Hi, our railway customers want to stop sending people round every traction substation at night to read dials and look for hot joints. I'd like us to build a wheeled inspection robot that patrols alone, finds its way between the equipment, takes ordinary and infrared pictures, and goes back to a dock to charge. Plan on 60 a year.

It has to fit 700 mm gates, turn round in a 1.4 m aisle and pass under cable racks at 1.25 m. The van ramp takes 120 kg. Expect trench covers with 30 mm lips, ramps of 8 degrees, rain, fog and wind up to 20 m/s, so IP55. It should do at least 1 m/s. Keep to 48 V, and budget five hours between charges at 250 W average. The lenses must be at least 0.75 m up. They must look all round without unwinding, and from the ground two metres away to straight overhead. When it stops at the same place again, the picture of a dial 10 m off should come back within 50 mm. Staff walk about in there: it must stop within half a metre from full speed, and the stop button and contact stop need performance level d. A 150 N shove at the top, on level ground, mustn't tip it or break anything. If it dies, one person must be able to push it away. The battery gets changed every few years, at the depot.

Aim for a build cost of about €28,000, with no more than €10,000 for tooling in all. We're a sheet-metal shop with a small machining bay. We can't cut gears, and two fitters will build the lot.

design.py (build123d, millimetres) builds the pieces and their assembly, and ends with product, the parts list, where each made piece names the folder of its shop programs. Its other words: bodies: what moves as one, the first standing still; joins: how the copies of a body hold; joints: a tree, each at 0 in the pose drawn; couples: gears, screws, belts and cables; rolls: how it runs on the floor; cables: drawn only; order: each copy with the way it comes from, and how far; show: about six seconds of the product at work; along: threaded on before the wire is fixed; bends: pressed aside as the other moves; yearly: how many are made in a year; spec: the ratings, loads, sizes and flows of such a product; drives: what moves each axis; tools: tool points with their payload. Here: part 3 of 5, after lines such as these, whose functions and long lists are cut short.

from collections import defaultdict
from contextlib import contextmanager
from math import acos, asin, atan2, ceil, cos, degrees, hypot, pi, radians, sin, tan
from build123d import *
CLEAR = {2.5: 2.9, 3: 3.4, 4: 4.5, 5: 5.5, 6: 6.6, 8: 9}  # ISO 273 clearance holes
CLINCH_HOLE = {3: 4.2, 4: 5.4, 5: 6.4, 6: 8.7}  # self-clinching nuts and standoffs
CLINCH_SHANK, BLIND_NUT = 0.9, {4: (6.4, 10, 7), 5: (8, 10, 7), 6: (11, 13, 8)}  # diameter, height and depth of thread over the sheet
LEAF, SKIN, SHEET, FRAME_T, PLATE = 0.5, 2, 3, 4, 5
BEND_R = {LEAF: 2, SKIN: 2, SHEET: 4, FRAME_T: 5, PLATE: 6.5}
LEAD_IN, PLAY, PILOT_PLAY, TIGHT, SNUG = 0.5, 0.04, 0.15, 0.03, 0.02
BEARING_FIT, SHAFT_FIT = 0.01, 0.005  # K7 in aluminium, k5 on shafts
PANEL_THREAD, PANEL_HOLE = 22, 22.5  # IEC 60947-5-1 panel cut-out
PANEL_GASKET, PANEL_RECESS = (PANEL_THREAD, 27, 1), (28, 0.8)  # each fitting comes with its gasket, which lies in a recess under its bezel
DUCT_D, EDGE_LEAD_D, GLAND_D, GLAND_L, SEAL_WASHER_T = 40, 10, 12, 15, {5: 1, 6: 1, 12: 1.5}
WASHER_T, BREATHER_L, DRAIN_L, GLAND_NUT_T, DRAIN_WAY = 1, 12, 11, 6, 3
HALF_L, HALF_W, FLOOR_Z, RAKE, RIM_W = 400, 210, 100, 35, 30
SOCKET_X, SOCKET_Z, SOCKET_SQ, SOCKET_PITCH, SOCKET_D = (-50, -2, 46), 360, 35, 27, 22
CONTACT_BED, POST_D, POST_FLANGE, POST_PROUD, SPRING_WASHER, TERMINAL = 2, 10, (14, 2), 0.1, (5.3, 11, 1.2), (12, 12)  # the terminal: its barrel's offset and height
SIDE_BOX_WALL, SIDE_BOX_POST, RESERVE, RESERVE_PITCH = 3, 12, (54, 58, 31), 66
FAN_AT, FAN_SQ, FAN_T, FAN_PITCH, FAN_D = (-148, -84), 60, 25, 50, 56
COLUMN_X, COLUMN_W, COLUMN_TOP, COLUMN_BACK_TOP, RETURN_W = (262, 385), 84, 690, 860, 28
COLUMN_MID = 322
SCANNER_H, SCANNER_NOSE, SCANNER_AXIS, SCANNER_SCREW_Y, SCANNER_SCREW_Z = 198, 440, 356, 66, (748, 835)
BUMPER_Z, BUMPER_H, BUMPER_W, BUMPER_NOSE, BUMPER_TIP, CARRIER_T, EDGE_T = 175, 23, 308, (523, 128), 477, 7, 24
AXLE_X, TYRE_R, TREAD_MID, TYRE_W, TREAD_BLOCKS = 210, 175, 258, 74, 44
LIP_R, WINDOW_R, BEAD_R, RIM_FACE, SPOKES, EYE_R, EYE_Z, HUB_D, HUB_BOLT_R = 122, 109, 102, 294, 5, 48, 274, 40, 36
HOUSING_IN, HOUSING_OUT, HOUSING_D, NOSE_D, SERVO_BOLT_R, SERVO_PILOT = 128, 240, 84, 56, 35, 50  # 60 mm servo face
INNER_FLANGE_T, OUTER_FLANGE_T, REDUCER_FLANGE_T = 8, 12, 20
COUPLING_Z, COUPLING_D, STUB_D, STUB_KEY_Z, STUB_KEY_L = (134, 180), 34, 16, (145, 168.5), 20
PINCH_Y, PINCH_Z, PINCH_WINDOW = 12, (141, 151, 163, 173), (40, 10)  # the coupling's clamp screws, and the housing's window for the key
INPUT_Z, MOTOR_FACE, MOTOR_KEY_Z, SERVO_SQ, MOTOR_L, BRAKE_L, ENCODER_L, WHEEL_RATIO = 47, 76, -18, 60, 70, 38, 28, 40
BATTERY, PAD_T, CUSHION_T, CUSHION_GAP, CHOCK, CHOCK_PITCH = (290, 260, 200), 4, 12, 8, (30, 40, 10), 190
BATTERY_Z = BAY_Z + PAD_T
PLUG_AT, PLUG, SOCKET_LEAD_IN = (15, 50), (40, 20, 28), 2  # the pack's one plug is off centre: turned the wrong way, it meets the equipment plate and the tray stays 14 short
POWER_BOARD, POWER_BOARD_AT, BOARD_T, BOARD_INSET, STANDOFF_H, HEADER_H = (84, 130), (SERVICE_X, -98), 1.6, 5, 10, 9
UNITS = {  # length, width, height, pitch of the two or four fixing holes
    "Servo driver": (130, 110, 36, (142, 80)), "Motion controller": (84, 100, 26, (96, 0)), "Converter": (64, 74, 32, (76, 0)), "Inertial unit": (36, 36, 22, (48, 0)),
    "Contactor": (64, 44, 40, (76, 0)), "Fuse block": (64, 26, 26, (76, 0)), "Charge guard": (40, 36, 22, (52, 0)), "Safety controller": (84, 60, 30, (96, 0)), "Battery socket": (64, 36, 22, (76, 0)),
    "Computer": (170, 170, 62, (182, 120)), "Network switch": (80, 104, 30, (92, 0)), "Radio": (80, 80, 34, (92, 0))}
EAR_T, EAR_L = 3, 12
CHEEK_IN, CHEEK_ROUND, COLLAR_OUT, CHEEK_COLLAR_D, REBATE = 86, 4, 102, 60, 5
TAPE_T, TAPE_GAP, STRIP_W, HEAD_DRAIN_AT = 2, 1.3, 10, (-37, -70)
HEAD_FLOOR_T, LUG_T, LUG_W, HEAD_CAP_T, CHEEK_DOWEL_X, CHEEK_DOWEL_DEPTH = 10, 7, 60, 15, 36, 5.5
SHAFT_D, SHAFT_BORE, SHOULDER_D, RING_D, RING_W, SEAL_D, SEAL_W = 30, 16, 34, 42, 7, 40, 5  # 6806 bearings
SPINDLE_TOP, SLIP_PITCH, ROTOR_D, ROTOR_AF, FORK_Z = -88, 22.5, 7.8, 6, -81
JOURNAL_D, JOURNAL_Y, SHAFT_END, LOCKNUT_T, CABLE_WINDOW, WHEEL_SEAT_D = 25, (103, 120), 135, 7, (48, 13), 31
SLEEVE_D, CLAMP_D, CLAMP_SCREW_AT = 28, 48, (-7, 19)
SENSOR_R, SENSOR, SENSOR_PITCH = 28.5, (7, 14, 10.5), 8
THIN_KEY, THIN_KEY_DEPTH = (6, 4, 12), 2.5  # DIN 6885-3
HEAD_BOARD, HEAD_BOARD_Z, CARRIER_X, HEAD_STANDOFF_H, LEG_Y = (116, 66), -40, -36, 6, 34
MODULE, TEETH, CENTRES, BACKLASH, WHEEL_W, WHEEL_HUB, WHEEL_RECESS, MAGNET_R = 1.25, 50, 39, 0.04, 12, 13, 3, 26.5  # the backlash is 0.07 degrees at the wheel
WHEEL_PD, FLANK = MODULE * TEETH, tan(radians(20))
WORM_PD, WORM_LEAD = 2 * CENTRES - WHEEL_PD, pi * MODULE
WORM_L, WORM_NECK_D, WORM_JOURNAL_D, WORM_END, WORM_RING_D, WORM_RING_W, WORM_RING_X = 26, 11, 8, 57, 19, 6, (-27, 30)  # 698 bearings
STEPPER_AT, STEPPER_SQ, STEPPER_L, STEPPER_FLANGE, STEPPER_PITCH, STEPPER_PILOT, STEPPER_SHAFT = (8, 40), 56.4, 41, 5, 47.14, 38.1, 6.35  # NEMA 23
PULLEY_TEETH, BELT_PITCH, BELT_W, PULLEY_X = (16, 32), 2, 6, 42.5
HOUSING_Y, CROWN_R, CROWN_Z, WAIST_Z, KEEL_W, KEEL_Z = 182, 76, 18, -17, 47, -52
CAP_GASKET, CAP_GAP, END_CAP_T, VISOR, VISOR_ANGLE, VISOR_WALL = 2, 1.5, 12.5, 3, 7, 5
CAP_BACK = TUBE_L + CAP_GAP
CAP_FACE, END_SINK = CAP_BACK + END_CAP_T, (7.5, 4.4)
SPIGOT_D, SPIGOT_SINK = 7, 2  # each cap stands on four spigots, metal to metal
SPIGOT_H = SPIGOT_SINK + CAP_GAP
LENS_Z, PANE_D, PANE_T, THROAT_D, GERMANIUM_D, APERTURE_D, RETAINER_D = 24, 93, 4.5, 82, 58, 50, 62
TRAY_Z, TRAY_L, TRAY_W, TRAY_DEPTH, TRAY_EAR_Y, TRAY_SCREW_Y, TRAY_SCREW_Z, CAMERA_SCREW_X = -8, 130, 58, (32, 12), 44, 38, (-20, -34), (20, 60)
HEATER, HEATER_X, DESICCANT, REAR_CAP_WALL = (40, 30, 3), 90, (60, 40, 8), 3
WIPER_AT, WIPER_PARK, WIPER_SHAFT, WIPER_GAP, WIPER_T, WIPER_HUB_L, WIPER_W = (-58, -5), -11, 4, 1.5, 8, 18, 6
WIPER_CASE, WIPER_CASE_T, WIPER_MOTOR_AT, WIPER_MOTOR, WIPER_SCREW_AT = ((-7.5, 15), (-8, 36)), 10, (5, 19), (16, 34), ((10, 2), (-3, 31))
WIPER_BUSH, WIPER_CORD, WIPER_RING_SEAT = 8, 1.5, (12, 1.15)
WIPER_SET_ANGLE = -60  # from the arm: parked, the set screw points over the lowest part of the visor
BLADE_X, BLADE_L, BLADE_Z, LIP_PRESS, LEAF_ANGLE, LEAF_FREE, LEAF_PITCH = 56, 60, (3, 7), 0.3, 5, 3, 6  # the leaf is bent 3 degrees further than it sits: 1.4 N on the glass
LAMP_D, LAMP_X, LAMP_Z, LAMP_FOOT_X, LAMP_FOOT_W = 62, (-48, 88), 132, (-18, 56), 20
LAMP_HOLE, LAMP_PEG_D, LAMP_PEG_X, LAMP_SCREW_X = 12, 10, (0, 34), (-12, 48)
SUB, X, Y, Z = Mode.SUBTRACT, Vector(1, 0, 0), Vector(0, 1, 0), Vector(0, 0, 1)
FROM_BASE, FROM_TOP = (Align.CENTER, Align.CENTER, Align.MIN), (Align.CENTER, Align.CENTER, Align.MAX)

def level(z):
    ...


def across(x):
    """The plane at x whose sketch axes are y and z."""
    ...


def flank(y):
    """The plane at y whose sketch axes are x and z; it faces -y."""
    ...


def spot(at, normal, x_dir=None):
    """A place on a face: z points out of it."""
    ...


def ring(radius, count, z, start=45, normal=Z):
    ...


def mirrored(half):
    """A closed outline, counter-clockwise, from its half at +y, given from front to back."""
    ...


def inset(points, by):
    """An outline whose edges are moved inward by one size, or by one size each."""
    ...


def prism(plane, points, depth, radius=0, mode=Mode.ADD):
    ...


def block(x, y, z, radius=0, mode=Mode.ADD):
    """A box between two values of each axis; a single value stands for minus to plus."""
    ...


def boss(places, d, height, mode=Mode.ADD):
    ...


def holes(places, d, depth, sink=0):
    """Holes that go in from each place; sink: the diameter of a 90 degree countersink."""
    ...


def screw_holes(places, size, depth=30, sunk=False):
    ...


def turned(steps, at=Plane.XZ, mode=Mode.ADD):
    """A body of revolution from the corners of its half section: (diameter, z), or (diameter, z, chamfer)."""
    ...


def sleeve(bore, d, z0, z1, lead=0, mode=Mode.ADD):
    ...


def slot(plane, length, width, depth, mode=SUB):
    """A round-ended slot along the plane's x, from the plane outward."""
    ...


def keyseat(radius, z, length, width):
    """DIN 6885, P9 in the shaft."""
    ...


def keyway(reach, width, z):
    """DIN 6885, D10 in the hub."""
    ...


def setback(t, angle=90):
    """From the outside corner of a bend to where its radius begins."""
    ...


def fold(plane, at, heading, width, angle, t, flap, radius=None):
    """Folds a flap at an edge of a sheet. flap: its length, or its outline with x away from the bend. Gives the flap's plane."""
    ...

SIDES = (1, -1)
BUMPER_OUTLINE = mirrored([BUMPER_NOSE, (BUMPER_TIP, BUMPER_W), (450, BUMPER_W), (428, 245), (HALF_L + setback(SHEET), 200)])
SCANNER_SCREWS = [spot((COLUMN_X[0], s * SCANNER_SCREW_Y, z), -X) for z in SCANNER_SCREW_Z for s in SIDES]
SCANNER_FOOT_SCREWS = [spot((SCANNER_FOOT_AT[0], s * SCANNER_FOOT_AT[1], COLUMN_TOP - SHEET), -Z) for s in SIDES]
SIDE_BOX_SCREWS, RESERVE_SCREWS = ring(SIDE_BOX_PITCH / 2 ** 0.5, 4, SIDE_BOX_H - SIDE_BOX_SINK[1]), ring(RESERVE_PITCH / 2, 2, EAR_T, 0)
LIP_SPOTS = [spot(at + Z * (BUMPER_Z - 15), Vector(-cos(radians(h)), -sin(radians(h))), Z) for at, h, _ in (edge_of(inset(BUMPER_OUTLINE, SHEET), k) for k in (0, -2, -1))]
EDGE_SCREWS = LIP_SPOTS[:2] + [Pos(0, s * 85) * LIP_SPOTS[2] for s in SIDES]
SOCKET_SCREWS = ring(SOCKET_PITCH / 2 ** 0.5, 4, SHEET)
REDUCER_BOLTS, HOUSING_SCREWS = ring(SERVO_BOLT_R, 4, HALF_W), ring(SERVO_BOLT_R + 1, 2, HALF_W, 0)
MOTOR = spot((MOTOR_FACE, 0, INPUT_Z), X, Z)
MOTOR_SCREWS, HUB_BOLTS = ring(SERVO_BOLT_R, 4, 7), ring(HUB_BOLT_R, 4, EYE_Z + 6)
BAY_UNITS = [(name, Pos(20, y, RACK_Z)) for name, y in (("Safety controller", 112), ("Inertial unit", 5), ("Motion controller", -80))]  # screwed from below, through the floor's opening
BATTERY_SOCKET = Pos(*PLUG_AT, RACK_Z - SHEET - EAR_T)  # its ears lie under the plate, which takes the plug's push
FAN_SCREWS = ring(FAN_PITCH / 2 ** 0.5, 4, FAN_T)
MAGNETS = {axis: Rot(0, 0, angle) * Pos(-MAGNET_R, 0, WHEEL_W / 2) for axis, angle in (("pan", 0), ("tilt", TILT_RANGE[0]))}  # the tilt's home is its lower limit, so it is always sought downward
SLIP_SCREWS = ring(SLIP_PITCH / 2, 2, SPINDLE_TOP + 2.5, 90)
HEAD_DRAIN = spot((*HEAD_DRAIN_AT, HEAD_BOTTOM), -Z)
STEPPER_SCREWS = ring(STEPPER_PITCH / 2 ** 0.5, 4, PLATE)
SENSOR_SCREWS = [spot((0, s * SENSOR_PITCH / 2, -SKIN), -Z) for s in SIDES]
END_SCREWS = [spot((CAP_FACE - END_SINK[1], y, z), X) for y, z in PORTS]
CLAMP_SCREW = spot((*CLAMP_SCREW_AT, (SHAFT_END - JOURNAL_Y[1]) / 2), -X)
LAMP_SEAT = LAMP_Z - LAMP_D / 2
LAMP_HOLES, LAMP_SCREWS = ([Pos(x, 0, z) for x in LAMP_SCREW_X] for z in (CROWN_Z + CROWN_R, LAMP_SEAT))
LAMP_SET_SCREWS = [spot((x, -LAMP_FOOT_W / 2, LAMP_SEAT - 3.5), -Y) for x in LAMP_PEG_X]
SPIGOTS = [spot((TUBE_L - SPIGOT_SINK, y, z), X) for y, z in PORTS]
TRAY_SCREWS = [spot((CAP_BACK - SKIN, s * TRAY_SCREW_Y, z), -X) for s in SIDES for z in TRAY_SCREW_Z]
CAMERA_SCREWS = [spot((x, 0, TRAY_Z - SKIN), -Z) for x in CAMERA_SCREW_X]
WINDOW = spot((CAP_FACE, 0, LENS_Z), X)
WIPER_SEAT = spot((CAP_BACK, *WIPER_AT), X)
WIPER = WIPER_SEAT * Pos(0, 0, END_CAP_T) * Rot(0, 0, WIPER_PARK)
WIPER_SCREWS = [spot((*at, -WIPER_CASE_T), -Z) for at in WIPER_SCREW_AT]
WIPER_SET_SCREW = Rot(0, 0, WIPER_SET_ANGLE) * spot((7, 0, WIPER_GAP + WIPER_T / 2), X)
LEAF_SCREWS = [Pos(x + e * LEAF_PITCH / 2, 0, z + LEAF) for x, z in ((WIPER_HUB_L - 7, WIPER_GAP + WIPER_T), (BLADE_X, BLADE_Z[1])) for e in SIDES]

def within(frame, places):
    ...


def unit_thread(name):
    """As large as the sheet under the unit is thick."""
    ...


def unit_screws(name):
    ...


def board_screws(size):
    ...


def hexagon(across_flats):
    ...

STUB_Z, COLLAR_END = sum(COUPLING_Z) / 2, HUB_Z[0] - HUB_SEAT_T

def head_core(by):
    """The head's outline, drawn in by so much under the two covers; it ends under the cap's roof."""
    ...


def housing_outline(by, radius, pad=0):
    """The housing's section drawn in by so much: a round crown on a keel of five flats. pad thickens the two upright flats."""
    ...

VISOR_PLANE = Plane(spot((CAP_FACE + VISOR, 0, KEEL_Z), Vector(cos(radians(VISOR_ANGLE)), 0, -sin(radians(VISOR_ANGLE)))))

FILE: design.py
def cap_spigots():
    """They bottom in the tube's counterbores: that aims the cap, and squeezes its gasket by a quarter. The screws pass through them."""
    boss(SPIGOTS, SPIGOT_D - 0.1, SPIGOT_H)
    screw_holes(END_SCREWS, 4)
    boss(END_SCREWS, *END_SINK, SUB)


def front_cap(wiper):
    """Its rim juts out toward the top as a visor."""
    with BuildPart() as cap:
        extrude(across(CAP_BACK) * housing_outline(0, 8), 40, dir=X)
        split(bisect_by=VISOR_PLANE, keep=Keep.BOTTOM)
        extrude(across(CAP_FACE) * housing_outline(VISOR_WALL, 7), 40, dir=X, mode=SUB)
        holes([WINDOW], PANE_D + 0.4, PANE_T)
        holes([WINDOW], THROAT_D, END_CAP_T)
        cap_spigots()
        holes(TRAY_SCREWS, 4, SKIN + 9)
        if wiper:
            holes([WIPER], WIPER_BUSH + 0.2, END_CAP_T)
            boss([WIPER_SEAT], *WIPER_RING_SEAT, SUB)
            holes(within(WIPER_SEAT, WIPER_SCREWS), 3, WIPER_CASE_T + 8)  # they set the park angle
    return cap.part


def make_zoom_front_cap():
    return front_cap(True)


def make_thermal_front_cap():
    return front_cap(False)


def make_rear_cap():
    with BuildPart() as cap:
        extrude(across(CAP_BACK) * housing_outline(0, 8), END_CAP_T, dir=X)
        fillet(cap.faces().sort_by(Axis.X)[-1].edges(), CHEEK_ROUND)
        extrude(across(CAP_BACK) * housing_outline(19, 9), END_CAP_T - REAR_CAP_WALL, dir=X, mode=SUB)
        cap_spigots()
    return cap.part


def make_camera_tray():
    """A channel that deepens toward the front cap, where four screws hold its ears."""
    back, (deep, shallow) = setback(SKIN), (depth - setback(SKIN) for depth in TRAY_DEPTH)
    length, face = TRAY_L - back, level(TRAY_Z - SKIN)
    with BuildPart() as tray:
        block((CAP_BACK - TRAY_L, CAP_BACK - back), TRAY_W / 2 - back, (TRAY_Z - SKIN, TRAY_Z))
        for side in SIDES:
            outline = [(0, -length / 2), (deep, -length / 2), (deep, 10 - length / 2), (shallow, length / 2), (0, length / 2)]
            web = fold(face, (CAP_BACK - back - length / 2, side * (TRAY_W / 2 - back)), 90 * side, length, -90, SKIN, [(u, side * v) for u, v in outline][::side])
            fold(web, ((deep + SKIN) / 2, -side * length / 2), -90 * side, deep - SKIN, 90, SKIN, TRAY_EAR_Y - TRAY_W / 2 - BEND_R[SKIN])
        screw_holes(TRAY_SCREWS, 4, SKIN)
        screw_holes(CAMERA_SCREWS, 3, SKIN)
    return tray.part


def make_lens_hood():
    """The black ring behind the zoom camera's glass."""
    with BuildPart() as hood:
        turned([(52, -END_CAP_T), (THROAT_D - 0.2, -END_CAP_T, LEAD_IN), (THROAT_D - 0.2, -PANE_T), (PANE_D, -PANE_T), (PANE_D, 1.5 - PANE_T), (62, 1.5 - PANE_T), (52, -3.5 - PANE_T)])
    return hood.part


RETAINER_THREAD = (-END_CAP_T, -7.5)


def make_window_bezel():
    """Fills the front cap's opening round the small germanium window."""
    with BuildPart() as bezel:
        turned([(RETAINER_D, -END_CAP_T, LEAD_IN), (THROAT_D - 0.2, -END_CAP_T, LEAD_IN), (THROAT_D - 0.2, -PANE_T), (PANE_D, -PANE_T), (PANE_D, 0, LEAD_IN), (APERTURE_D, 0, 1), (APERTURE_D, -2),
                (55, -2), (55, -3.2), (GERMANIUM_D + 0.2, -3.2), (GERMANIUM_D + 0.2, -5.5), (RETAINER_D + 0.4, -5.5), (RETAINER_D + 0.4, RETAINER_THREAD[1]), (RETAINER_D, RETAINER_THREAD[1])])  # M62 x 1 inside
    return bezel.part


def make_wiper_hub():
    with BuildPart() as hub:
        with BuildSketch(level(WIPER_GAP)) as outline:
            Circle(7)
            with Locations((WIPER_HUB_L / 2, 0)):
                RectangleRounded(WIPER_HUB_L, WIPER_W + 1, 1.5)
            fillet(outline.vertices().filter_by(lambda v: 5.5 < v.X < 6.9), 5)
        extrude(amount=WIPER_T)
        holes([Pos(0, 0, WIPER_GAP + WIPER_T)], WIPER_SHAFT, WIPER_T)
        holes([WIPER_SET_SCREW], 3, 7)
        holes(LEAF_SCREWS[:2], 2.5, LEAF + WIPER_T)
    return hub.part


def make_wiper_arm():
    """A leaf spring. It presses on the middle of the blade and lets it rock; dry glass takes 0.08 N m."""
    top, a, knee = level(WIPER_GAP + WIPER_T), radians(LEAF_ANGLE), WIPER_HUB_L + 1
    bends = 2 * BEND_R[LEAF] + LEAF
    slope = (WIPER_GAP + WIPER_T - BLADE_Z[1] - bends * (1 - cos(a))) / sin(a)
    with BuildPart() as arm:
        prism(top, mirrored([(knee, WIPER_W / 2), (WIPER_SHAFT, WIPER_W / 2)]), LEAF)
        down = fold(top, (knee, 0), 0, WIPER_W, -LEAF_ANGLE, LEAF, slope)
        fold(down, (slope, 0), 0, WIPER_W, LEAF_ANGLE, LEAF, BLADE_X + LEAF_PITCH + 1 - knee - bends * sin(a) - slope * cos(a))
        screw_holes(LEAF_SCREWS, 2.5, LEAF)
    return arm.part


def circuit_board(size):
    with BuildPart() as board:
        block(size[0] / 2, size[1] / 2, (0, BOARD_T))
        holes(board_screws(size), 3.2, BOARD_T)
    return board.part


def make_power_board():
    """Shares out the 24 V rail and holds the four stop relays."""
    return circuit_board(POWER_BOARD)


def make_head_board():
    """Controller and both stepper drivers of the head."""
    return circuit_board(HEAD_BOARD)


# ---------------------------------------------------------------- standard parts
def hexagon_socket(z, across_flats, depth):
    prism(level(z - depth), hexagon(across_flats), depth, mode=SUB)


def make_screw(standard, d, length):
    """ISO 4762 cap, ISO 7380 button, ISO 10642 countersunk or ISO 4026 set screw."""
    tip, key = [(0, -length), (d, -length, 0.1 * d)], {2.5: 2, 3: 2.5, 4: 3, 5: 4, 6: 5, 8: 6}[d]
    with BuildPart() as screw:
        if standard == "ISO4762":
            head = {2.5: 4.5, 3: 5.5, 4: 7, 5: 8.5, 6: 10, 8: 13}[d]
            turned(tip + [(d, 0), (head, 0), (head, d, 0.08 * d), (0, d)])
            hexagon_socket(d, key, 0.55 * d)
        elif standard == "ISO7380":
            head = {3: 5.7, 4: 7.6, 5: 9.5, 6: 10.5}[d]
            with BuildSketch(Plane.XZ):
                with BuildLine():
                    Polyline((0.42 * d, 0.55 * d), (0, 0.55 * d), (0, -length), (0.4 * d, -length), (d / 2, 0.1 * d - length), (d / 2, 0), (head / 2, 0), (head / 2, 0.08 * d))
                    RadiusArc((head / 2, 0.08 * d), (0.42 * d, 0.55 * d), -head / 2)
                make_face()
            revolve(axis=Axis.Z)
            hexagon_socket(0.55 * d, 0.62 * d, 0.35 * d)
        elif standard == "ISO10642":
            turned(tip + [(d, -0.62 * d), (2.24 * d, 0), (0, 0)])
            hexagon_socket(0, 0.62 * d, 0.44 * d)
        else:
            turned(tip + [(d, 0), (0, 0)])
            hexagon_socket(0, d / 2, 0.4 * length)
    return screw.part


def make_nut(d, across_flats, height):
    with BuildPart() as nut:
        prism(Plane.XY, hexagon(across_flats), height)
        holes([Pos(0, 0, height)], d, height)
    return nut.part


def make_clinch_nut(d):
    body, height = {4: (7.9, 2), 5: (8.7, 2)}[d]
    with BuildPart() as nut:
        turned([(d, -CLINCH_SHANK), (CLINCH_HOLE[d], -CLINCH_SHANK), (CLINCH_HOLE[d], 0), (body, 0), (body, height), (d, height)])
    return nut.part


def make_blind_nut(d):
    """A clinch nut with a closed end, for the screws that lead from the weather into the hull.
    Its knurl presses the sheet into a groove round its shank, which holds and seals it; neither is drawn"""
    body, height, depth = BLIND_NUT[d]
    with BuildPart() as nut:
        turned([(d, -CLINCH_SHANK), (CLINCH_HOLE[d], -CLINCH_SHANK), (CLINCH_HOLE[d], 0), (body, 0), (body, height, LEAD_IN), (0, height), (0, depth), (d, depth)])
    return nut.part


def make_ring(bore, d, height):
    """Washers, standoffs, magnets, panes and plain rings."""
    with BuildPart() as plain:
        sleeve(bore, d, 0, height)
    return plain.part


def make_bearing_ring(bore, d, width, outer):
    split_d, land = bore + 0.32 * (d - bore), d - 0.3 * (d - bore)
    with BuildPart() as race:
        turned([(split_d + 0.1, 0.3), (land, 0.3), (land, 0), (d, 0, 0.2), (d, width, 0.2), (land, width), (land, width - 0.3), (split_d + 0.1, width - 0.3)] if outer
               else [(bore, 0, 0.2), (split_d, 0), (split_d, width), (bore, width, 0.2)])
    return race.part


def make_lip_seal(shaft, d, width):
    """DIN 3760, with its closed face up; its rubber case is 0.2 over the bore."""
    with BuildPart() as seal:
        turned([(d - 3, 0), (d + 0.2, 0, 0.4), (d + 0.2, width), (shaft + 1.5, width), (shaft - 0.3, 2), (shaft + 2.5, 1), (shaft + 4, width - 1.5), (d - 3, width - 1.5)])
    return seal.part


def make_circlip(bore, d, thickness):
    with BuildPart() as clip:
        sleeve(bore, d, 0, thickness)
        block((0, d), 1.5, (0, thickness), mode=SUB)
    return clip.part


def make_key(width, height, length):
    with BuildPart() as key:
        slot(Plane.XY, length, width, height, Mode.ADD)
    return key.part


def make_locknut(d, outside):
    """DIN 981 KM nut."""
    with BuildPart() as nut:
        turned([(d, 0), (outside, 0, 1), (outside, LOCKNUT_T, 1), (d, LOCKNUT_T)])
        with PolarLocations(outside / 2, 4):
            Box(4, 5, LOCKNUT_T, align=FROM_BASE, mode=SUB)
    return nut.part


def make_dowel(d, length):
    with BuildPart() as dowel:
        sleeve(0, d, 0, length, 0.1 * d)
    return dowel.part


def make_o_ring(bore, cord):
    with BuildPart() as seal:
        Torus((bore + cord) / 2, cord / 2)
    return seal.part


def make_coupling():
    """One-piece rigid clamp coupling with a keyway and four captive M5 screws."""
    heads = [spot((4, PINCH_Y, z), X) for z in PINCH_Z]
    with BuildPart() as coupling:
        sleeve(STUB_D, COUPLING_D, *COUPLING_Z, LEAD_IN)
        keyway(STUB_D / 2 + 2.3, 5, COUPLING_Z)
        block(0.8, (0, COUPLING_D), COUPLING_Z, mode=SUB)
        boss([p * Pos(0, 0, 2) for p in heads], 9.2, COUPLING_D, SUB)
        boss([p * Pos(0, 0, 2) for p in heads], 8.5, 5)
        boss([p * Pos(0, 0, -8) for p in heads], 5, 8)
        holes([p * Pos(0, 0, 7) for p in heads], 4, 3)
    return coupling.part


def make_clamp_collar():
    width = SHAFT_END - JOURNAL_Y[1]
    with BuildPart() as collar:
        sleeve(SLEEVE_D, CLAMP_D, 0, width, LEAD_IN)
        block(0.8, (0, CLAMP_D), (0, width), mode=SUB)
        boss([CLAMP_SCREW], 10.6, CLAMP_D, SUB)
        screw_holes([CLAMP_SCREW], 6, -CLAMP_SCREW_AT[0])
        holes([CLAMP_SCREW], 6, CLAMP_D)
    return collar.part


def make_breather(length=BREATHER_L):
    with BuildPart() as breather:
        turned([(0, -length), (GLAND_D, -length), (GLAND_D, 0), (17, 0), (17, 7, 1), (0, 7)])
        prism(Plane.XY, hexagon(18), 3)
        holes([spot((0, 0, -length), -Z)], 7, length + 2)
    return breather.part


def make_drain_plug():
    """Its cross holes open level with the sheet that it is screwed into."""
    with BuildPart() as plug:
        add(make_breather(DRAIN_L))
        holes([spot((GLAND_D / 2, 0, -SEAL_WASHER_T[GLAND_D] - SHEET - DRAIN_WAY / 2), X)], DRAIN_WAY, GLAND_D)
    return plug.part


def make_drain_nut():
    """Castellated: water runs through its slots to the plug's cross holes."""
    with BuildPart() as nut:
        add(make_nut(GLAND_D, 18, GLAND_NUT_T))
        with PolarLocations(0, 3, angular_range=180):
            Box(24, DRAIN_WAY, DRAIN_WAY, align=FROM_BASE, mode=SUB)
    return nut.part


def make_rivet(d, grip):
    rim, rise = 0.875 * d, 0.6 * d
    with BuildPart() as rivet:
        with BuildSketch(Plane.XZ):
            with BuildLine():
                Polyline((rim, 0), (d / 2, 0), (d / 2, -grip), (rim, -grip))
                TangentArc((0, -grip - rise), (rim, -grip), tangent=(1, 0))
                Line((0, -grip - rise), (0, rise))
                TangentArc((0, rise), (rim, 0), tangent=(1, 0))
            make_face()
        revolve(axis=Axis.Z)
    return rivet.part


def make_ring_terminal():
    """Angled: its crimp barrel lies beside the stud."""
    offset, height = TERMINAL
    with BuildPart() as terminal:
        sleeve(5.3, 10, 0, WASHER_T)
        block((4, offset), 3, (0, WASHER_T))
        boss([Pos(offset, 0)], 7, height)
    return terminal.part


def make_pad(size, radius):
    with BuildPart() as pad:
        block(size[0] / 2, size[1] / 2, (0, size[2]), radius)
    return pad.part


def make_grommet(hole, grip, wall=3, leads=()):
    """Rubber, with its collar on z = 0 and a barb behind the wall. With leads, (x, y, d) each, it seals: a skin shuts it but for their holes, and it is drawn as it is before the wall squeezes it."""
    bore, barb, nip = hole - 2 * wall, -grip - 3, 0.35 if leads else 0
    waist = hole + 0.5 + nip
    with BuildPart() as grommet:
        turned([(bore, barb), (hole - 1, barb), (waist + 1.1, nip - grip), (waist, nip - grip), (waist, -nip), (hole + 5, -nip), (hole + 5, 2), (bore, 2)])
        if leads:
            sleeve(0, bore, 0, 2)
        for x, y, d in leads:
            holes([Pos(x, y, 2)], d, 2)
    return grommet.part


def make_gland():
    """M12 x 1.5, long thread, closed on a 4 mm lead."""
    with BuildPart() as gland:
        turned([(0, -GLAND_L), (GLAND_D, -GLAND_L), (GLAND_D, 6), (16.5, 6), (16.5, 22, 2.5), (0, 22)])
        prism(Plane.XY, hexagon(15), 3.5)
        holes([Pos(0, 0, 22)], 4, 22 + GLAND_L)
    return gland.part


# ---------------------------------------------------------------- bought wheel and drive
def make_tyre():
    w, bead = TYRE_W / 2, RIM_FACE - 14 - TREAD_MID
    with BuildPart() as tyre:
        with BuildSketch(Plane.XZ.shift_origin((0, 0, TREAD_MID))):
            with BuildLine():
                Polyline((LIP_R + 4, bead - 2), (BEAD_R, bead - 6), (BEAD_R, bead), (LIP_R + 0.3, bead), (LIP_R + 0.3, w - 5))
                ThreePointArc((LIP_R + 0.3, w - 5), (143, w), (163, w - 4))
                ThreePointArc((163, w - 4), (168.5, w - 9), (172, w - 17))
                ThreePointArc((172, w - 17), (174.3, 10), (TYRE_R, 0))
                Line((TYRE_R, 0), (TYRE_R - 10, 0))
                Spline((TYRE_R - 10, 0), (160, w - 14), (143, w - 6), (LIP_R + 4, bead - 2))
            make_face()
            for radius, z in ((131, w - 2.3), (156, w - 1.7), (TYRE_R - 0.7, 10)):  # sidewall rings and the tread's grooves
                with Locations((radius, z)):
                    Circle(1 if z > 20 else 2.4, mode=SUB)
            mirror(about=Plane.XZ)
        revolve(axis=Axis.Z)
        with Locations(*[Rot(0, 0, 360 * (k + (s + 1) / 4) / TREAD_BLOCKS) * Pos(172, 0, TREAD_MID + s * 25) * Rot(0, -s * 28, 0) * Rot(s * 20, 0, 0) for k in range(TREAD_BLOCKS) for s in SIDES]):
            Box(11, 5, 26, mode=SUB)
    return tyre.part


def make_rim():
    """The five-spoke half of a split rim."""
    with BuildPart() as rim:
        turned([(HUB_D, EYE_Z - 16), (108, EYE_Z - 16), (120, EYE_Z), (2 * BEAD_R - 12, RIM_FACE - 10), (2 * LIP_R, RIM_FACE - 10), (2 * LIP_R, RIM_FACE, 2), (2 * EYE_R, RIM_FACE, 1), (2 * EYE_R, EYE_Z), (HUB_D, EYE_Z)])
        with BuildSketch(level(EYE_Z - 16)) as windows:
            with PolarLocations(117, SPOKES, 180 / SPOKES):
                Circle(62)
            Circle(WINDOW_R, mode=Mode.INTERSECT)
            fillet([v for v in windows.vertices() if abs(hypot(v.X, v.Y) - WINDOW_R) < 0.01 and 2 < degrees(atan2(v.Y, v.X)) % (360 / SPOKES) < 360 / SPOKES - 2 and abs(degrees(atan2(v.Y, v.X)) % (360 / SPOKES) - 180 / SPOKES) > 20], 4)
        extrude(amount=40, mode=SUB)
        holes(HUB_BOLTS, 6, 30)
    return rim.part


def make_rim_barrel():
    inner, outer = 2 * TREAD_MID - RIM_FACE, RIM_FACE - 14
    with BuildPart() as barrel:
        turned([(2 * LIP_R, inner), (2 * LIP_R, inner + 14), (2 * BEAD_R, inner + 14), (2 * BEAD_R, outer), (2 * LIP_R, outer), (2 * LIP_R, outer + 4), (2 * BEAD_R - 8, outer + 4), (2 * BEAD_R - 8, inner + 10), (2 * LIP_R - 8, inner + 10), (2 * LIP_R - 8, inner)])
        valve = Rot(0, 0, 180 / SPOKES) * Pos(BEAD_R - 16, 0, TREAD_MID)  # bent valve between two spokes
        boss([valve * spot((-5, 0, 0), X)], 10, 19)
        boss([valve], 7, 20)
    return barrel.part


def make_reducer_case():
    half = SERVO_SQ / 2
    with BuildPart() as case:
        block(half + 1, half + 1, (HOUSING_IN - REDUCER_FLANGE_T, HOUSING_IN), 5)
        turned([(0, INPUT_Z + half), (SERVO_SQ, INPUT_Z + half), (SERVO_SQ, HOUSING_IN), (SERVO_PILOT, HOUSING_IN), (SERVO_PILOT, HOUSING_IN + 5, LEAD_IN), (0, HOUSING_IN + 5)])
        block(half + 1, half + 1, (INPUT_Z - half - 1, INPUT_Z + half + 1), 6)
        boss([spot((half, 0, INPUT_Z), X)], 56, MOTOR_FACE - half - 10)
        prism(Plane(MOTOR).offset(-12), mirrored([(half, half), (-half, half)]), 12, 4)
        holes([MOTOR], SERVO_PILOT + PLAY, 4)
        holes([MOTOR], 24.1, MOTOR_FACE)
        holes([MOTOR * Pos(0, 0, -34)], 40.1, 20.1)
        holes([Pos(0, 0, HOUSING_IN + 5)], STUB_D + 0.1, HOUSING_IN + 5 - INPUT_Z + 16)
        sleeve(0, 36.1, HOUSING_IN - 30.2, HOUSING_IN - 11.8, mode=SUB)
        holes(within(MOTOR, MOTOR_SCREWS), 5, 19)
        holes(REDUCER_BOLTS, 5, HALF_W - HOUSING_IN + REDUCER_FLANGE_T)
    return case.part


def make_reducer_output():
    with BuildPart() as shaft:
        turned([(0, INPUT_Z - 16), (STUB_D - SNUG, INPUT_Z - 16), (STUB_D - SNUG, STUB_Z - 1, LEAD_IN), (0, STUB_Z - 1)])
        sleeve(0, 36, HOUSING_IN - 30, HOUSING_IN - 12)
        keyseat(STUB_D / 2 - 3, STUB_KEY_Z[0], STUB_KEY_L, 5)
    return shaft.part


def make_reducer_input():
    """The pinion's keyed hub."""
    with BuildPart() as hub:
        turned([(0, 9 - MOTOR_FACE), (24, 9 - MOTOR_FACE), (24, -54.05), (40, -54.05), (40, -34.05), (24, -34.05), (24, -5), (14 + PLAY, -5, LEAD_IN), (14 + PLAY, -31), (0, -31)])
        keyway(9.3, 5, (-31, -5))
    return hub.part


def servo_section(z0, z1):
    block(SERVO_SQ / 2, SERVO_SQ / 2, (z0, z1), 4)
    holes(ring(SERVO_BOLT_R + 3, 4, z1), 17, z1 - max(z0, 7))


MOTOR_PORTS = [spot((SERVO_SQ / 2 + 12, 0, z), X) for z in (MOTOR_L - 16, MOTOR_L + BRAKE_L + ENCODER_L / 2)]


def make_wheel_motor():
    with BuildPart() as motor:
        servo_section(0, MOTOR_L)
        boss([Pos(0, 0, -3)], SERVO_PILOT, 3)
        boss([MOTOR_PORTS[0] * Pos(0, 0, -12)], 18, 12)
        holes([Pos(0, 0, MOTOR_L)], 28.2, MOTOR_L - 8)
        holes([Pos(0, 0, MOTOR_L)], 14.1, MOTOR_L + 3)
        screw_holes(MOTOR_SCREWS, 5)
    return motor.part


def make_wheel_rotor():
    with BuildPart() as rotor:
        turned([(0, -30), (14, -30, LEAD_IN), (14, 8), (28, 8), (28, MOTOR_L - 0.1), (8, MOTOR_L - 0.1), (8, MOTOR_L + BRAKE_L + 10), (0, MOTOR_L + BRAKE_L + 10)])
        keyseat(4, MOTOR_KEY_Z, STUB_KEY_L, 5)
    return rotor.part


def make_wheel_brake():
    with BuildPart() as brake:
        servo_section(MOTOR_L, MOTOR_L + BRAKE_L)
        holes([Pos(0, 0, MOTOR_L + BRAKE_L)], 8.1, BRAKE_L)
    return brake.part


def make_wheel_encoder():
    z = MOTOR_L + BRAKE_L
    with BuildPart() as encoder:
        turned([(8.1, z), (56, z), (56, z + ENCODER_L, 3), (0, z + ENCODER_L), (0, z + 11), (8.1, z + 11)])
        boss([MOTOR_PORTS[1] * Pos(0, 0, -18)], 14, 18)
    return encoder.part


# ---------------------------------------------------------------- bought electrics of the chassis
PORT_GRID = {"Servo driver": (8, 1), "Motion controller": (7, 2), "Safety controller": (5, 2), "Battery socket": (3, 1), "Converter": (3, 1), "Inertial unit": (1, 1), "Contactor": (4, 1), "Fuse block": (3, 1), "Charge guard": (2, 2),
             "Computer": (3, 1), "Network switch": (9, 1), "Radio": (5, 1)}
PORT_H = 8


def unit_ports(name):
    """The mouths of a unit's keyed sockets: on its top, or on a driver's upper edge."""
    length, width, height, _ = UNITS[name]
    row, rows = ([(k + 0.5) / count - 0.5 for k in range(count)] for count in PORT_GRID[name])
    if name == "Servo driver":
        return [spot((u * length, width / 2 + PORT_H, height / 2), Y) for u in row]
    return [spot((u * length, v * width, height + PORT_H) if length > width else (v * length, u * width, height + PORT_H), Z) for v in rows for u in row]


def make_unit(name):
    """A boxed unit with fixing ears and sockets."""
    length, width, height, _ = UNITS[name]
    with BuildPart() as unit:
        block(length / 2 + EAR_L, width / 2, (0, EAR_T), 2)
        block(length / 2, width / 2, (0, height), 3)
        if name in ("Servo driver", "Converter", "Computer"):
            with Locations(*[(s * (16 + 8 * k), 0, height) for s in SIDES for k in range(int(length / 16) - 2)]):
                Box(4, width, 6, align=FROM_TOP, mode=SUB)
        with Locations(*unit_ports(name)):
            Box(11, 11, PORT_H, align=FROM_TOP)
        holes(unit_screws(name), unit_thread(name) if name in dict(BAY_UNITS) else CLEAR[unit_thread(name)], EAR_T)
        if name == "Battery socket":
            block(PLUG[0] / 2 + 0.2, PLUG[1] / 2 + 0.2, (0, BATTERY_Z + BATTERY[2] + PLUG[2] - BATTERY_SOCKET.position.Z), 3, SUB)
            chamfer(max(unit.faces().sort_by(Axis.Z)[0].inner_wires(), key=lambda wire: wire.length).edges(), SOCKET_LEAD_IN)
    return unit.part


def make_release_battery():
    """Its lead leaves by a recess in its back."""
    length, width, height = RESERVE
    with BuildPart() as pack:
        block(length / 2 + EAR_L, width / 2, (0, EAR_T), 2)
        block(length / 2, width / 2, (0, height), 3)
        sleeve(0, 2 * EDGE_LEAD_D, 0, FRAME_T, mode=SUB)
        screw_holes(RESERVE_SCREWS, 4, EAR_T)
    return pack.part


def make_battery():
    with BuildPart() as battery:
        block(BATTERY[0] / 2, BATTERY[1] / 2, (0, BATTERY[2]), 8)
        with BuildSketch(level(BATTERY[2])):
            with Locations(PLUG_AT):
                RectangleRounded(*PLUG[:2], 3)
        extrude(amount=PLUG[2])
        chamfer(battery.faces().sort_by(Axis.Z)[-1].edges(), 2.5)
    return battery.part


def make_fan():
    with BuildPart() as fan:
        block(FAN_SQ / 2, FAN_SQ / 2, (0, FAN_T), 4)
        sleeve(26, FAN_D, 0, FAN_T, mode=SUB)
        with PolarLocations(20.5, 7):
            with Locations(Pos(0, 0, FAN_T / 2) * Rot(45, 0, 0)):
                Box(17, 1.2, 14)
        screw_holes(FAN_SCREWS, 4)
    return fan.part


def panel_part(front, depth):
    """A round fitting for a 22 mm panel hole. front: its half section above the panel."""
    with BuildPart() as part:
        turned([(0, -depth), (20, -depth), (20, -10), (PANEL_THREAD, -10), (PANEL_THREAD, 0), *front])
        sleeve(PANEL_THREAD, PANEL_RECESS[0], 0, PANEL_RECESS[1], mode=SUB)
    return part.part


def make_sonar():
    return panel_part([(33, 0), (33, 3, 1.2), (22, 3), (18, 0.5), (0, 0.5)], 28)


def make_stop_button():
    return panel_part([(29, 0), (29, 9, 1), (22, 9), (22, 14), (0, 14)], 42)


def make_stop_mushroom():
    with BuildPart() as cap:
        turned([(0, 14), (22, 14), (24, 24), (42, 27), (42, 35), (0, 35)])
        fillet(cap.edges().sort_by(Axis.Z)[-1], 4)
    return cap.part


def make_main_switch():
    with BuildPart() as switch:
        add(panel_part([(30, 0), (30, 10, 1.5), (25, 10), (25, 14, 1), (0, 14)], 42))
        block(12, 3.5, (14, 24), 3)
    return switch.part


def make_start_button():
    return panel_part([(31, 0), (31, 8, 1.5), (22, 8), (22, 6), (0, 6)], 36)


def make_beacon_base():
    return panel_part([(50, 0), (50, 16, 1), (0, 16)], 24)


def make_beacon_dome():
    with BuildPart() as dome:
        with BuildSketch(Plane.XZ.shift_origin((0, 0, 16))):
            Ellipse(25, 30)
            Rectangle(30, 40, align=Align.MIN, mode=Mode.INTERSECT)
        revolve(axis=Axis.Z)
    return dome.part


def make_microphone():
    with BuildPart() as microphone:
        add(panel_part([(54, 0), (54, 11, 3), (0, 11)], 22))
        turned([(0, 11), (34, 11), (32, 27), (0, 27)])
        fillet(microphone.edges().sort_by(Axis.Z)[-1], 11)
        holes(ring(21, 3, 11, 90), 5, 3)
        holes([Pos(0, 0, 27)], 4, 4)
    return microphone.part


def make_socket(poles, d, key):
    """The three side sockets share a flange, but differ in their poles and in the angle of their key."""
    with BuildPart() as socket:
        block(SOCKET_SQ / 2, SOCKET_SQ / 2, (0, SHEET), 3)
        sleeve(0, SOCKET_D, -20, 14)
        sleeve(SOCKET_D, PANEL_RECESS[0], 0, PANEL_RECESS[1], mode=SUB)
        screw_holes(SOCKET_SCREWS, 3)
        holes(ring(5.5, poles, 14, 0), d, 8)
        holes(ring(9, 1, 14, key), 2, 8)
    return socket.part


def make_socket_cap():
    with BuildPart() as cap:
        turned([(SOCKET_D, 6), (27, 6), (27, 19, 1.5), (6, 19), (6, 22), (0, 22), (0, 14), (SOCKET_D, 14)])
        with Locations((0, 0, 6)), PolarLocations(14, 12):
            Cylinder(1.5, 10, align=FROM_BASE, mode=SUB)
    return cap.part


def make_antenna_base():
    with BuildPart() as base:
        turned([(0, -14), (16, -14), (16, 0), (19, 0), (19, 28, 1), (0, 28)])
        prism(Plane.XY, hexagon(21), 6)
    return base.part


def make_whip(height, rod, cone, coils):
    with BuildPart() as whip:
        turned([(0, 28), (cone[0], 28), (cone[1], 28 + cone[2]), (rod, 30 + cone[2]), (rod, height - 12), (rod + 2.5, height - 12), (rod + 2.5, height, 1), (0, height)])
        for z in coils:
            sleeve(0, rod + 3, z, z + 18, 1)
    return whip.part


def edge_band(outer, inner):
    """A band along the bumper's lip, between two distances in front of it."""
    def line(by):
        points = inset(BUMPER_OUTLINE, [-by] + [0] * 7 + [-by] * 2)
        return points[-2:] + points[:2]
    return line(outer) + line(inner)[::-1]


def make_edge_carrier():
    with BuildPart() as carrier:
        prism(level(BUMPER_Z - BUMPER_H), edge_band(CARRIER_T, 0), BUMPER_H)
        prism(level(BUMPER_Z), edge_band(CARRIER_T, -14), 2)
        holes(EDGE_SCREWS, 4, SHEET + CARRIER_T)
        holes([LIP_SPOTS[2]], EDGE_LEAD_D + 3, SHEET + CARRIER_T)
    return carrier.part


def make_safety_edge():
    with BuildPart() as edge:
        prism(level(BUMPER_Z - BUMPER_H), edge_band(CARRIER_T + EDGE_T, CARRIER_T), BUMPER_H + 1)
        fillet([e for e in edge.edges() if abs(e.tangent_at(0).Y) > 0.9 and e.center().X > BUMPER_NOSE[0] + EDGE_T - abs(e.center().Y) / 7], 9)
    return edge.part


SCANNER_BACK, SCANNER_TOP = COLUMN_X[0] + SHEET, COLUMN_TOP + SCANNER_H
SCANNER_REAR = [(SCANNER_BACK, COLUMN_TOP), (318, COLUMN_TOP), (300, SCANNER_TOP), (SCANNER_BACK, SCANNER_TOP)]
SCANNER_PORTS = [spot((COLUMN_MID - 10, s * 8, COLUMN_TOP - 14), -Z) for s in SIDES]
FIELD_PORT = spot((COLUMN_MID + 8, 0, COLUMN_TOP - 14), -Z)
SCANNER_WINDOW = [(318, 773), (500, 773), (500, 879), (309, 879)]

def scanner_plan(z0, z1, half, nose, mode=Mode.ADD):
    with BuildSketch(level(z0)) as plan:
        with Locations((SCANNER_AXIS, 0)):
            Ellipse(nose - SCANNER_AXIS, half)
            Rectangle(SCANNER_AXIS - SCANNER_BACK, 2 * half, align=(Align.MAX, Align.CENTER))
    extrude(plan.sketch, z1 - z0, mode=mode)


def make_scanner_back():
    with BuildPart() as back:
        prism(flank(COLUMN_W), SCANNER_REAR, 2 * COLUMN_W)
        for z, way in zip(SCANNER_SCREW_Z, (-1, 1)):  # side fixing pads
            for side in SIDES:
                prism(flank(side * (COLUMN_W - 1) + 1), [(271, z - 8 * way), (302, z - 8 * way), (292, z + 4 * way), (271, z + 12 * way)][::way], 2, 2, SUB)
                holes([spot((281, side * COLUMN_W, z), Y * side)], 6, 10)
        holes(SCANNER_SCREWS, 6, SHEET + 9)
        boss([p * Pos(0, 0, -14) for p in SCANNER_PORTS], 12, 14)
    return back.part


def make_scanner_housing():
    with BuildPart() as housing:
        scanner_plan(COLUMN_TOP, SCANNER_WINDOW[0][1], COLUMN_W, SCANNER_NOSE)
        scanner_plan(SCANNER_WINDOW[0][1], SCANNER_TOP, COLUMN_W, SCANNER_NOSE - 8)
        prism(flank(100), SCANNER_REAR, 200, mode=SUB)
        prism(flank(100), SCANNER_WINDOW, 200, 28, SUB)
        prism(flank(100), [(390, COLUMN_TOP), (450, COLUMN_TOP), (450, COLUMN_TOP + 40)], 200, mode=SUB)  # the display's facet
        prism(Plane(spot((414, 0, COLUMN_TOP + 16), Vector(2, 0, -3))).offset(-1), mirrored([(32, 11), (-32, 11)]), 2, 6, SUB)
        holes(SCANNER_FOOT_SCREWS, 6, SHEET + 9)
        boss([FIELD_PORT * Pos(0, 0, -14)], 12, 14)
    return housing.part


def make_scanner_hood():
    with BuildPart() as hood:
        scanner_plan(SCANNER_WINDOW[0][1], SCANNER_WINDOW[2][1], COLUMN_W - 2, SCANNER_NOSE - 10)
        prism(flank(100), SCANNER_WINDOW, 200, 28, Mode.INTERSECT)
        prism(flank(100), [(334, 793), (500, 793), (500, 857), (334, 857)], 200, 28, SUB)
        with Locations((SCANNER_AXIS + 14, 0, 793)):
            Cone(52, 40, 64, align=FROM_BASE)
    return hood.part


# ---------------------------------------------------------------- bought parts of the head
PULLEY_D = [teeth * BELT_PITCH / pi - 0.5 for teeth in PULLEY_TEETH]
PULLEY_HUB_D, PULLEY_BORE = (15, 20), (STEPPER_SHAFT, WORM_JOURNAL_D)
STEPPER_PORT = spot((0, 0, -STEPPER_L - 14), -Z)
WORM_ROOT = WORM_PD - 2.5 * MODULE
WORM_TIP = WORM_LEAD / 2 - 2.5 * MODULE * FLANK


def make_worm():
    """Single start, right-handed, self-locking at 4.6 degrees of lead; hardened and ground."""
    c, outside, (far, near), seat = LEAD_IN, WORM_PD + 2 * MODULE, WORM_RING_X, WORM_JOURNAL_D + SHAFT_FIT
    with BuildPart() as worm:
        turned([(0, far), (seat, far, c), (seat, far + WORM_RING_W), (WORM_NECK_D, far + WORM_RING_W), (WORM_NECK_D, -WORM_L / 2), (outside, -WORM_L / 2, 2), (outside, WORM_L / 2, 2),
                (WORM_NECK_D, WORM_L / 2), (WORM_NECK_D, near), (seat, near), (seat, near + WORM_RING_W + 1), (WORM_JOURNAL_D - PLAY, near + WORM_RING_W + 1), (WORM_JOURNAL_D - PLAY, WORM_END, c), (0, WORM_END)])
        depth = 2.25 * MODULE + 0.3
        mouth = WORM_TIP / 2 + depth * FLANK
        with BuildSketch(Plane.XZ, mode=Mode.PRIVATE) as gap:
            Polygon((WORM_ROOT / 2, -WORM_TIP / 2), (WORM_ROOT / 2 + depth, -mouth), (WORM_ROOT / 2 + depth, mouth), (WORM_ROOT / 2, WORM_TIP / 2), align=None)
        with BuildLine(mode=Mode.PRIVATE) as path:
            Helix(WORM_LEAD, WORM_LEAD, WORM_PD / 2)
        one_turn = sweep(gap.sketch, path.line, is_frenet=True, mode=Mode.PRIVATE)
        for k in range(-4, 4):
            add(Pos(0, 0, k * WORM_LEAD) * one_turn, mode=SUB, clean=False)
        block((WORM_JOURNAL_D / 2 - 0.5, 6), 4, (PULLEY_X, WORM_END), mode=SUB)  # flat for the pulley's set screw
    return worm.part


def tooth_gap(z):
    """The gap that the worm's thread rolls out of the wheel, in the plane z above its middle."""
    pitch, tip = WHEEL_PD / 2, (WORM_PD / 2 + 1.25 * MODULE) ** 2 - z ** 2

    def thread(reach, hand):
        return hand * (WORM_LEAD / 4 + BACKLASH / 2 - (hypot(reach, z) - WORM_PD / 2) * FLANK) + WORM_LEAD * atan2(z, reach) / (2 * pi)

    def touch(reach, hand):
        along = (WORM_PD / 2 - reach) * 0.001 / (thread(reach + 0.001, hand) - thread(reach, hand))
        return Vector(CENTRES - reach, along, z).rotate(Axis.Z, degrees((thread(reach, hand) - along) / pitch))
    low, high = ([touch(tip ** 0.5 + (WORM_PD / 2 - 1.6 * MODULE - tip ** 0.5) * k / 4, hand) for k in range(5)] for hand in SIDES[::-1])
    root = Vector(CENTRES - tip ** 0.5, 0, z).rotate(Axis.Z, degrees(atan2((low[0] + high[0]).Y, (low[0] + high[0]).X)))
    return Wire([Edge.make_spline(low, parameters=range(5)), Edge.make_line(low[-1], high[-1]), Edge.make_spline(high[::-1], parameters=range(5)), Edge.make_three_point_arc(high[0], root, low[0])])


def worm_wheel(bore, magnet):
    """Throated, so that the worm bears along lines: 160 MPa at 8 N m and 200 at 13, where the bronze takes 400. It has a tooth on +x."""
    with BuildPart() as wheel:
        turned([(0, -WHEEL_HUB), (36, -WHEEL_HUB), (36, 1 - WHEEL_HUB), (42, 1 - WHEEL_HUB), (42, -WHEEL_W / 2), (WHEEL_PD + 3 * MODULE, -WHEEL_W / 2), (WHEEL_PD + 3 * MODULE, WHEEL_W / 2), (0, WHEEL_W / 2)])
        Torus(CENTRES, WORM_PD / 2 - MODULE, mode=SUB)
        gap = Solid.make_loft([tooth_gap((WHEEL_W + 0.4) * (k / 8 - 0.5)) for k in range(9)])
        with PolarLocations(0, TEETH, 180 / TEETH):
            add(gap, mode=SUB, clean=False)
        holes([Pos(0, 0, WHEEL_W / 2)], 46, WHEEL_W / 2 - WHEEL_RECESS)
        holes([Pos(0, 0, WHEEL_RECESS)], bore, 30, bore + 2 * LEAD_IN)
        keyway(bore / 2 + 1.7, THIN_KEY[0], 20)
        holes([magnet], 4.1, 2)
    return wheel.part


def make_worm_wheel():
    return worm_wheel(SHAFT_D, MAGNETS["pan"])


def make_tilt_worm_wheel():
    """Its bore passes free over the shaft's seal track and bearing seat, and is pressed onto its own."""
    return worm_wheel(WHEEL_SEAT_D, MAGNETS["tilt"])


def make_stepper():
    with BuildPart() as stepper:
        block(STEPPER_SQ / 2, STEPPER_SQ / 2, (-STEPPER_L, 0), 4)
        holes(ring(STEPPER_PITCH / 2 ** 0.5 + 3, 4, -STEPPER_FLANGE), 16, STEPPER_L)
        boss([Pos(0, 0, 0)], STEPPER_PILOT, 1.6)
        boss([STEPPER_PORT * Pos(0, 0, -14)], 38, 14)  # encoder
        holes([Pos(0, 0, 1.6)], STEPPER_SHAFT + 0.1, STEPPER_L)
        sleeve(0, 30.2, 7.95 - STEPPER_L, -7.95, mode=SUB)
        holes(STEPPER_SCREWS, 5.1, PLATE + STEPPER_FLANGE)
    return stepper.part


def make_stepper_rotor():
    with BuildPart() as rotor:
        sleeve(0, STEPPER_SHAFT, 1.6 - STEPPER_L, 21, 0.3)
        sleeve(0, 30, 8 - STEPPER_L, -8)
        block((STEPPER_SHAFT / 2 - 0.5, 5), 4, (5, 21), mode=SUB)
    return rotor.part


def make_pulley(k):
    """GT2 pulley, with a set screw in its hub."""
    flange = PULLEY_D[k] + 3.6
    with BuildPart() as pulley:
        turned([(PULLEY_BORE[k], 0), (PULLEY_HUB_D[k], 0), (PULLEY_HUB_D[k], 7), (flange, 7), (flange, 8), (PULLEY_D[k], 8), (PULLEY_D[k], 15), (flange, 15), (flange, 16), (PULLEY_BORE[k], 16)])
        holes([spot((PULLEY_HUB_D[k] / 2, 0, 3.5), X)], 3, PULLEY_HUB_D[k] / 2)
    return pulley.part


def make_belt():
    span = hypot(*STEPPER_AT)
    lean = asin((PULLEY_D[1] - PULLEY_D[0]) / 2 / span)
    with BuildPart() as belt:
        for grow, mode in ((1.2, Mode.ADD), (0, SUB)):
            small, large = (d / 2 + grow for d in PULLEY_D)
            a, b = [(large * sin(lean), s * large * cos(lean)) for s in SIDES], [(span + small * sin(lean), s * small * cos(lean)) for s in SIDES]
            with BuildSketch():
                with BuildLine():
                    ThreePointArc(a[0], (-large, 0), a[1])
                    Line(a[1], b[1])
                    ThreePointArc(b[1], (span + small, 0), b[0])
                    Line(b[0], a[0])
                make_face()
            extrude(amount=BELT_W, dir=Z, mode=mode)
    return belt.part


def make_slip_ring():
    with BuildPart() as stator:
        turned([(0, SPINDLE_TOP - 38), (SHAFT_BORE - 0.3, SPINDLE_TOP - 38), (SHAFT_BORE - 0.3, SPINDLE_TOP), (28, SPINDLE_TOP), (28, SPINDLE_TOP + 2.5), (ROTOR_D + 0.1, SPINDLE_TOP + 2.5), (ROTOR_D + 0.1, SPINDLE_TOP - 30), (0, SPINDLE_TOP - 30)])
        screw_holes(SLIP_SCREWS, 2.5, 2.5)
    return stator.part


def make_slip_rotor():
    with BuildPart() as rotor:
        sleeve(0, ROTOR_D, SPINDLE_TOP - 30, FORK_Z + 6)
        for side in SIDES:
            block(6, (side * ROTOR_AF / 2, side * 6), (FORK_Z - 1, FORK_Z + 6), mode=SUB)
    return rotor.part


SENSOR_PORT = spot((0, -SENSOR[1] / 2, 7), -Y)


def make_home_sensor():
    """It senses through the end that lies opposite its screws."""
    with BuildPart() as sensor:
        block(SENSOR[0] / 2, SENSOR[1] / 2, (0, SENSOR[2]))
        holes(SENSOR_SCREWS, 3, SKIN + 6)
    return sensor.part


def make_seal_tape():
    """Sponge tape on a cheek's rebate, under one cover."""
    with BuildPart() as tape:
        prism(flank(0), head_core(SKIN + TAPE_GAP - TAPE_T)[:5] + head_core(SKIN + TAPE_GAP)[4::-1], REBATE - 0.5)
    return tape.part


CAMERA_PORT = spot((0, 0, LENS_Z), -X)


def camera(half, top, length, lens_end):
    with BuildPart() as body:
        block((0, length), half, (TRAY_Z, top), 3)
        turned([(0, length), (48, length), (48, lens_end, 1), (40, lens_end), (36, lens_end - 3), (0, lens_end - 1)], Plane((0, 0, LENS_Z), x_dir=Z, z_dir=Y))
        holes(CAMERA_SCREWS, 3, SKIN + 5)
    return body.part


def make_zoom_camera():
    return camera(25, 54, 94, CAP_BACK + 4)


def make_thermal_camera():
    return camera(23, 47, 70, CAP_BACK - 2)


LAMP_AXIS = Plane((0, 0, LAMP_Z), x_dir=Z, z_dir=Y)
LAMP_LEAD_Z = CROWN_Z + CROWN_R - 8


def make_lamp():
    """It stands on two pegs; the longer one carries its lead into the housing."""
    back, front = LAMP_X
    with BuildPart() as lamp:
        turned([(0, back), (LAMP_D - 6, back, 4), (LAMP_D - 6, back + 22), (LAMP_D, back + 22, 1), (LAMP_D, front - 21), (LAMP_D - 2, front - 21), (LAMP_D - 2, front - 20), (LAMP_D, front - 20), (LAMP_D, front, 1.5),
                (LAMP_D - 7, front), (LAMP_D - 7, front - 12), (0, front - 12)], LAMP_AXIS)
        block(LAMP_FOOT_X, LAMP_FOOT_W / 2, (LAMP_SEAT, LAMP_Z), 4)
        for x, z in zip(LAMP_PEG_X, (LAMP_LEAD_Z, LAMP_SEAT - 6)):
            boss([Pos(x, 0, z)], LAMP_PEG_D, LAMP_SEAT - z)
    return lamp.part


def make_lamp_foot():
    with BuildPart() as foot:
        block(LAMP_FOOT_X, LAMP_FOOT_W / 2, (CROWN_Z + CROWN_R - 2, LAMP_SEAT), 4)
        boss([spot((LAMP_X[0], 0, CROWN_Z), X)], 2 * CROWN_R, LAMP_X[1] - LAMP_X[0], SUB)
        holes([Pos(x, 0, LAMP_SEAT) for x in LAMP_PEG_X], LAMP_PEG_D + PLAY, 10)
        screw_holes(LAMP_SCREWS, 4, sunk=True)
        holes(LAMP_SET_SCREWS, 3, LAMP_FOOT_W / 2)
    return foot.part


def make_lamp_reflector():
    face = spot((LAMP_X[1] - 2, 0, LAMP_Z), X)
    with BuildPart() as reflector:
        boss([face * Pos(0, 0, -10)], LAMP_D - 7, 10)
        holes([face, *within(face, ring(17.5, 6, 0, 30))], 5, 7, 15)
    return reflector.part


def make_blanking_plug():
    with BuildPart() as plug:
        turned([(0, -8), (LAMP_HOLE, -8), (LAMP_HOLE, 0), (16, 0), (16, 1.5, 1), (0, 1.5)])
        hexagon_socket(1.5, 5, 4)
    return plug.part


WIPER_PORT = spot((*WIPER_MOTOR_AT, -WIPER_CASE_T - WIPER_MOTOR[1]), -Z)


def make_wiper_motor():
    """The motor turns one way; a crank and rocker in the flat case fix the stroke, and the shaft's flat at its park end."""
    with BuildPart() as motor:
        block(*WIPER_CASE, (-WIPER_CASE_T, 0), 3)
        boss([WIPER_PORT * Pos(0, 0, -WIPER_MOTOR[1])], *WIPER_MOTOR)
        sleeve(0, WIPER_BUSH, 0, END_CAP_T)
        holes([Pos(0, 0, END_CAP_T)], WIPER_SHAFT + 0.06, 20)
        screw_holes(WIPER_SCREWS, 3, WIPER_CASE_T)
    return motor.part


def make_wiper_shaft():
    with BuildPart() as shaft:
        sleeve(0, WIPER_SHAFT - 0.02, -20, WIPER_GAP + WIPER_T)
        prism(level(WIPER_GAP).rotated((0, 0, WIPER_SET_ANGLE)), mirrored([(5, 3), (WIPER_SHAFT / 2 - 0.5, 3)]), WIPER_T, mode=SUB)
    return shaft.part


def make_wiper_blade():
    """Its thin lip flips over at each stroke."""
    with BuildPart() as blade:
        prism(across(BLADE_X - BLADE_L / 2), [(y, z) for z, y in mirrored([(BLADE_Z[0], 2), (2.2, 2), (1.6, 0.4), (-LIP_PRESS, 0.3)])][::-1], BLADE_L)
    return blade.part


def make_wiper_spine():
    with BuildPart() as spine:
        block((BLADE_X - BLADE_L / 2, BLADE_X + BLADE_L / 2), 2.5, BLADE_Z, 1)
        holes(LEAF_SCREWS[2:], 2.5, LEAF + BLADE_Z[1] - BLADE_Z[0])
    return spine.part


# ---------------------------------------------------------------- parts list
BLACK, BLUE, WHITE, BRIGHT = "#15161a paint", "#2478e0 paint", "#e2e5dc paint", "aluminium"
SHEET_ALLOY, BAR_ALLOY, PROFILE_ALLOY, STAINLESS = "aluminium 5052-H32", "aluminium 6061-T6", "aluminium 6063-T6", "stainless steel 303"
PIECES = {}


def made(material, finish, *names, **more):
    for name in names:
        PIECES[name] = {"folder": name.lower().replace(" ", "_"), "material": material, "finish": finish, **more}


def bought(name, what, finish=None, grams=None, material=None, threads=(), **more):
    entry = {"bought": what, "finish": finish, "grams": grams, "material": material, "threads": list(threads), **more}
    PIECES[name] = {word: value for word, value in entry.items() if value}


def thread(d, pitch, z0, z1, male=True, at=Pos()):
    return {"male": male, "d": d, "pitch": pitch, "from": list((at * Pos(0, 0, z0)).position), "to": list((at * Pos(0, 0, z1)).position)}


def tapped(places, d, start, end):
    """The threads that the screws at these places meet, between two depths."""
    return [thread(d, {2.5: 0.45, 3: 0.5, 4: 0.7, 5: 0.8, 6: 1}[d], -start, -end, False, p) for p in places]


made(SHEET_ALLOY, BLACK, "Hull", "Left wall", "Right wall", "Top plate", "Battery tray", "Battery guide", "Tray catch", "Type plate", "Bumper shelf", "Rear mudguard", "Front left mudguard", "Front right mudguard", "Column", "Column foot", "Column front", "Scanner shelf")
made(BAR_ALLOY, BLACK, "Mast beam", "Column rib", "Battery chock", "Plate lug", "Bumper foot", "Wheel hub", "Wiper hub")
made(SHEET_ALLOY, BLUE, "Rear deck", "Front deck", "Raised cover", "Rear box", "Box floor", "Box frame", "Box lid")
made(PROFILE_ALLOY, BLUE, "Mast tube", "Lid rib")
made(BAR_ALLOY, BLUE, "Mast base", "Mast flange")
made(SHEET_ALLOY, BRIGHT, "Battery bridge", "Equipment plate", "Board carrier", "Motor plate", "Camera tray", "Hatch")
made(BAR_ALLOY, BRIGHT, "Axle housing", "Bearing spacer", "Hub cap", "Pan housing", "Pan spacer", "Inner spacer", "Wheel spacer", "Worm block")
made(BAR_ALLOY, WHITE, "Head seat", "Head foot", "Head cap", "Left cheek", "Right cheek", "Tilt hub", "Zoom front cap", "Thermal front cap", "Rear cap")
made(BAR_ALLOY, WHITE, "Window bezel", threads=[thread(RETAINER_D, 1, *RETAINER_THREAD, False)])
made(BAR_ALLOY, WHITE, "Head floor", threads=[thread(GLAND_D, 1.5, 0, -HEAD_FLOOR_T, False, HEAD_DRAIN)])
made(SHEET_ALLOY, WHITE, "Head cover", "Sunshield")
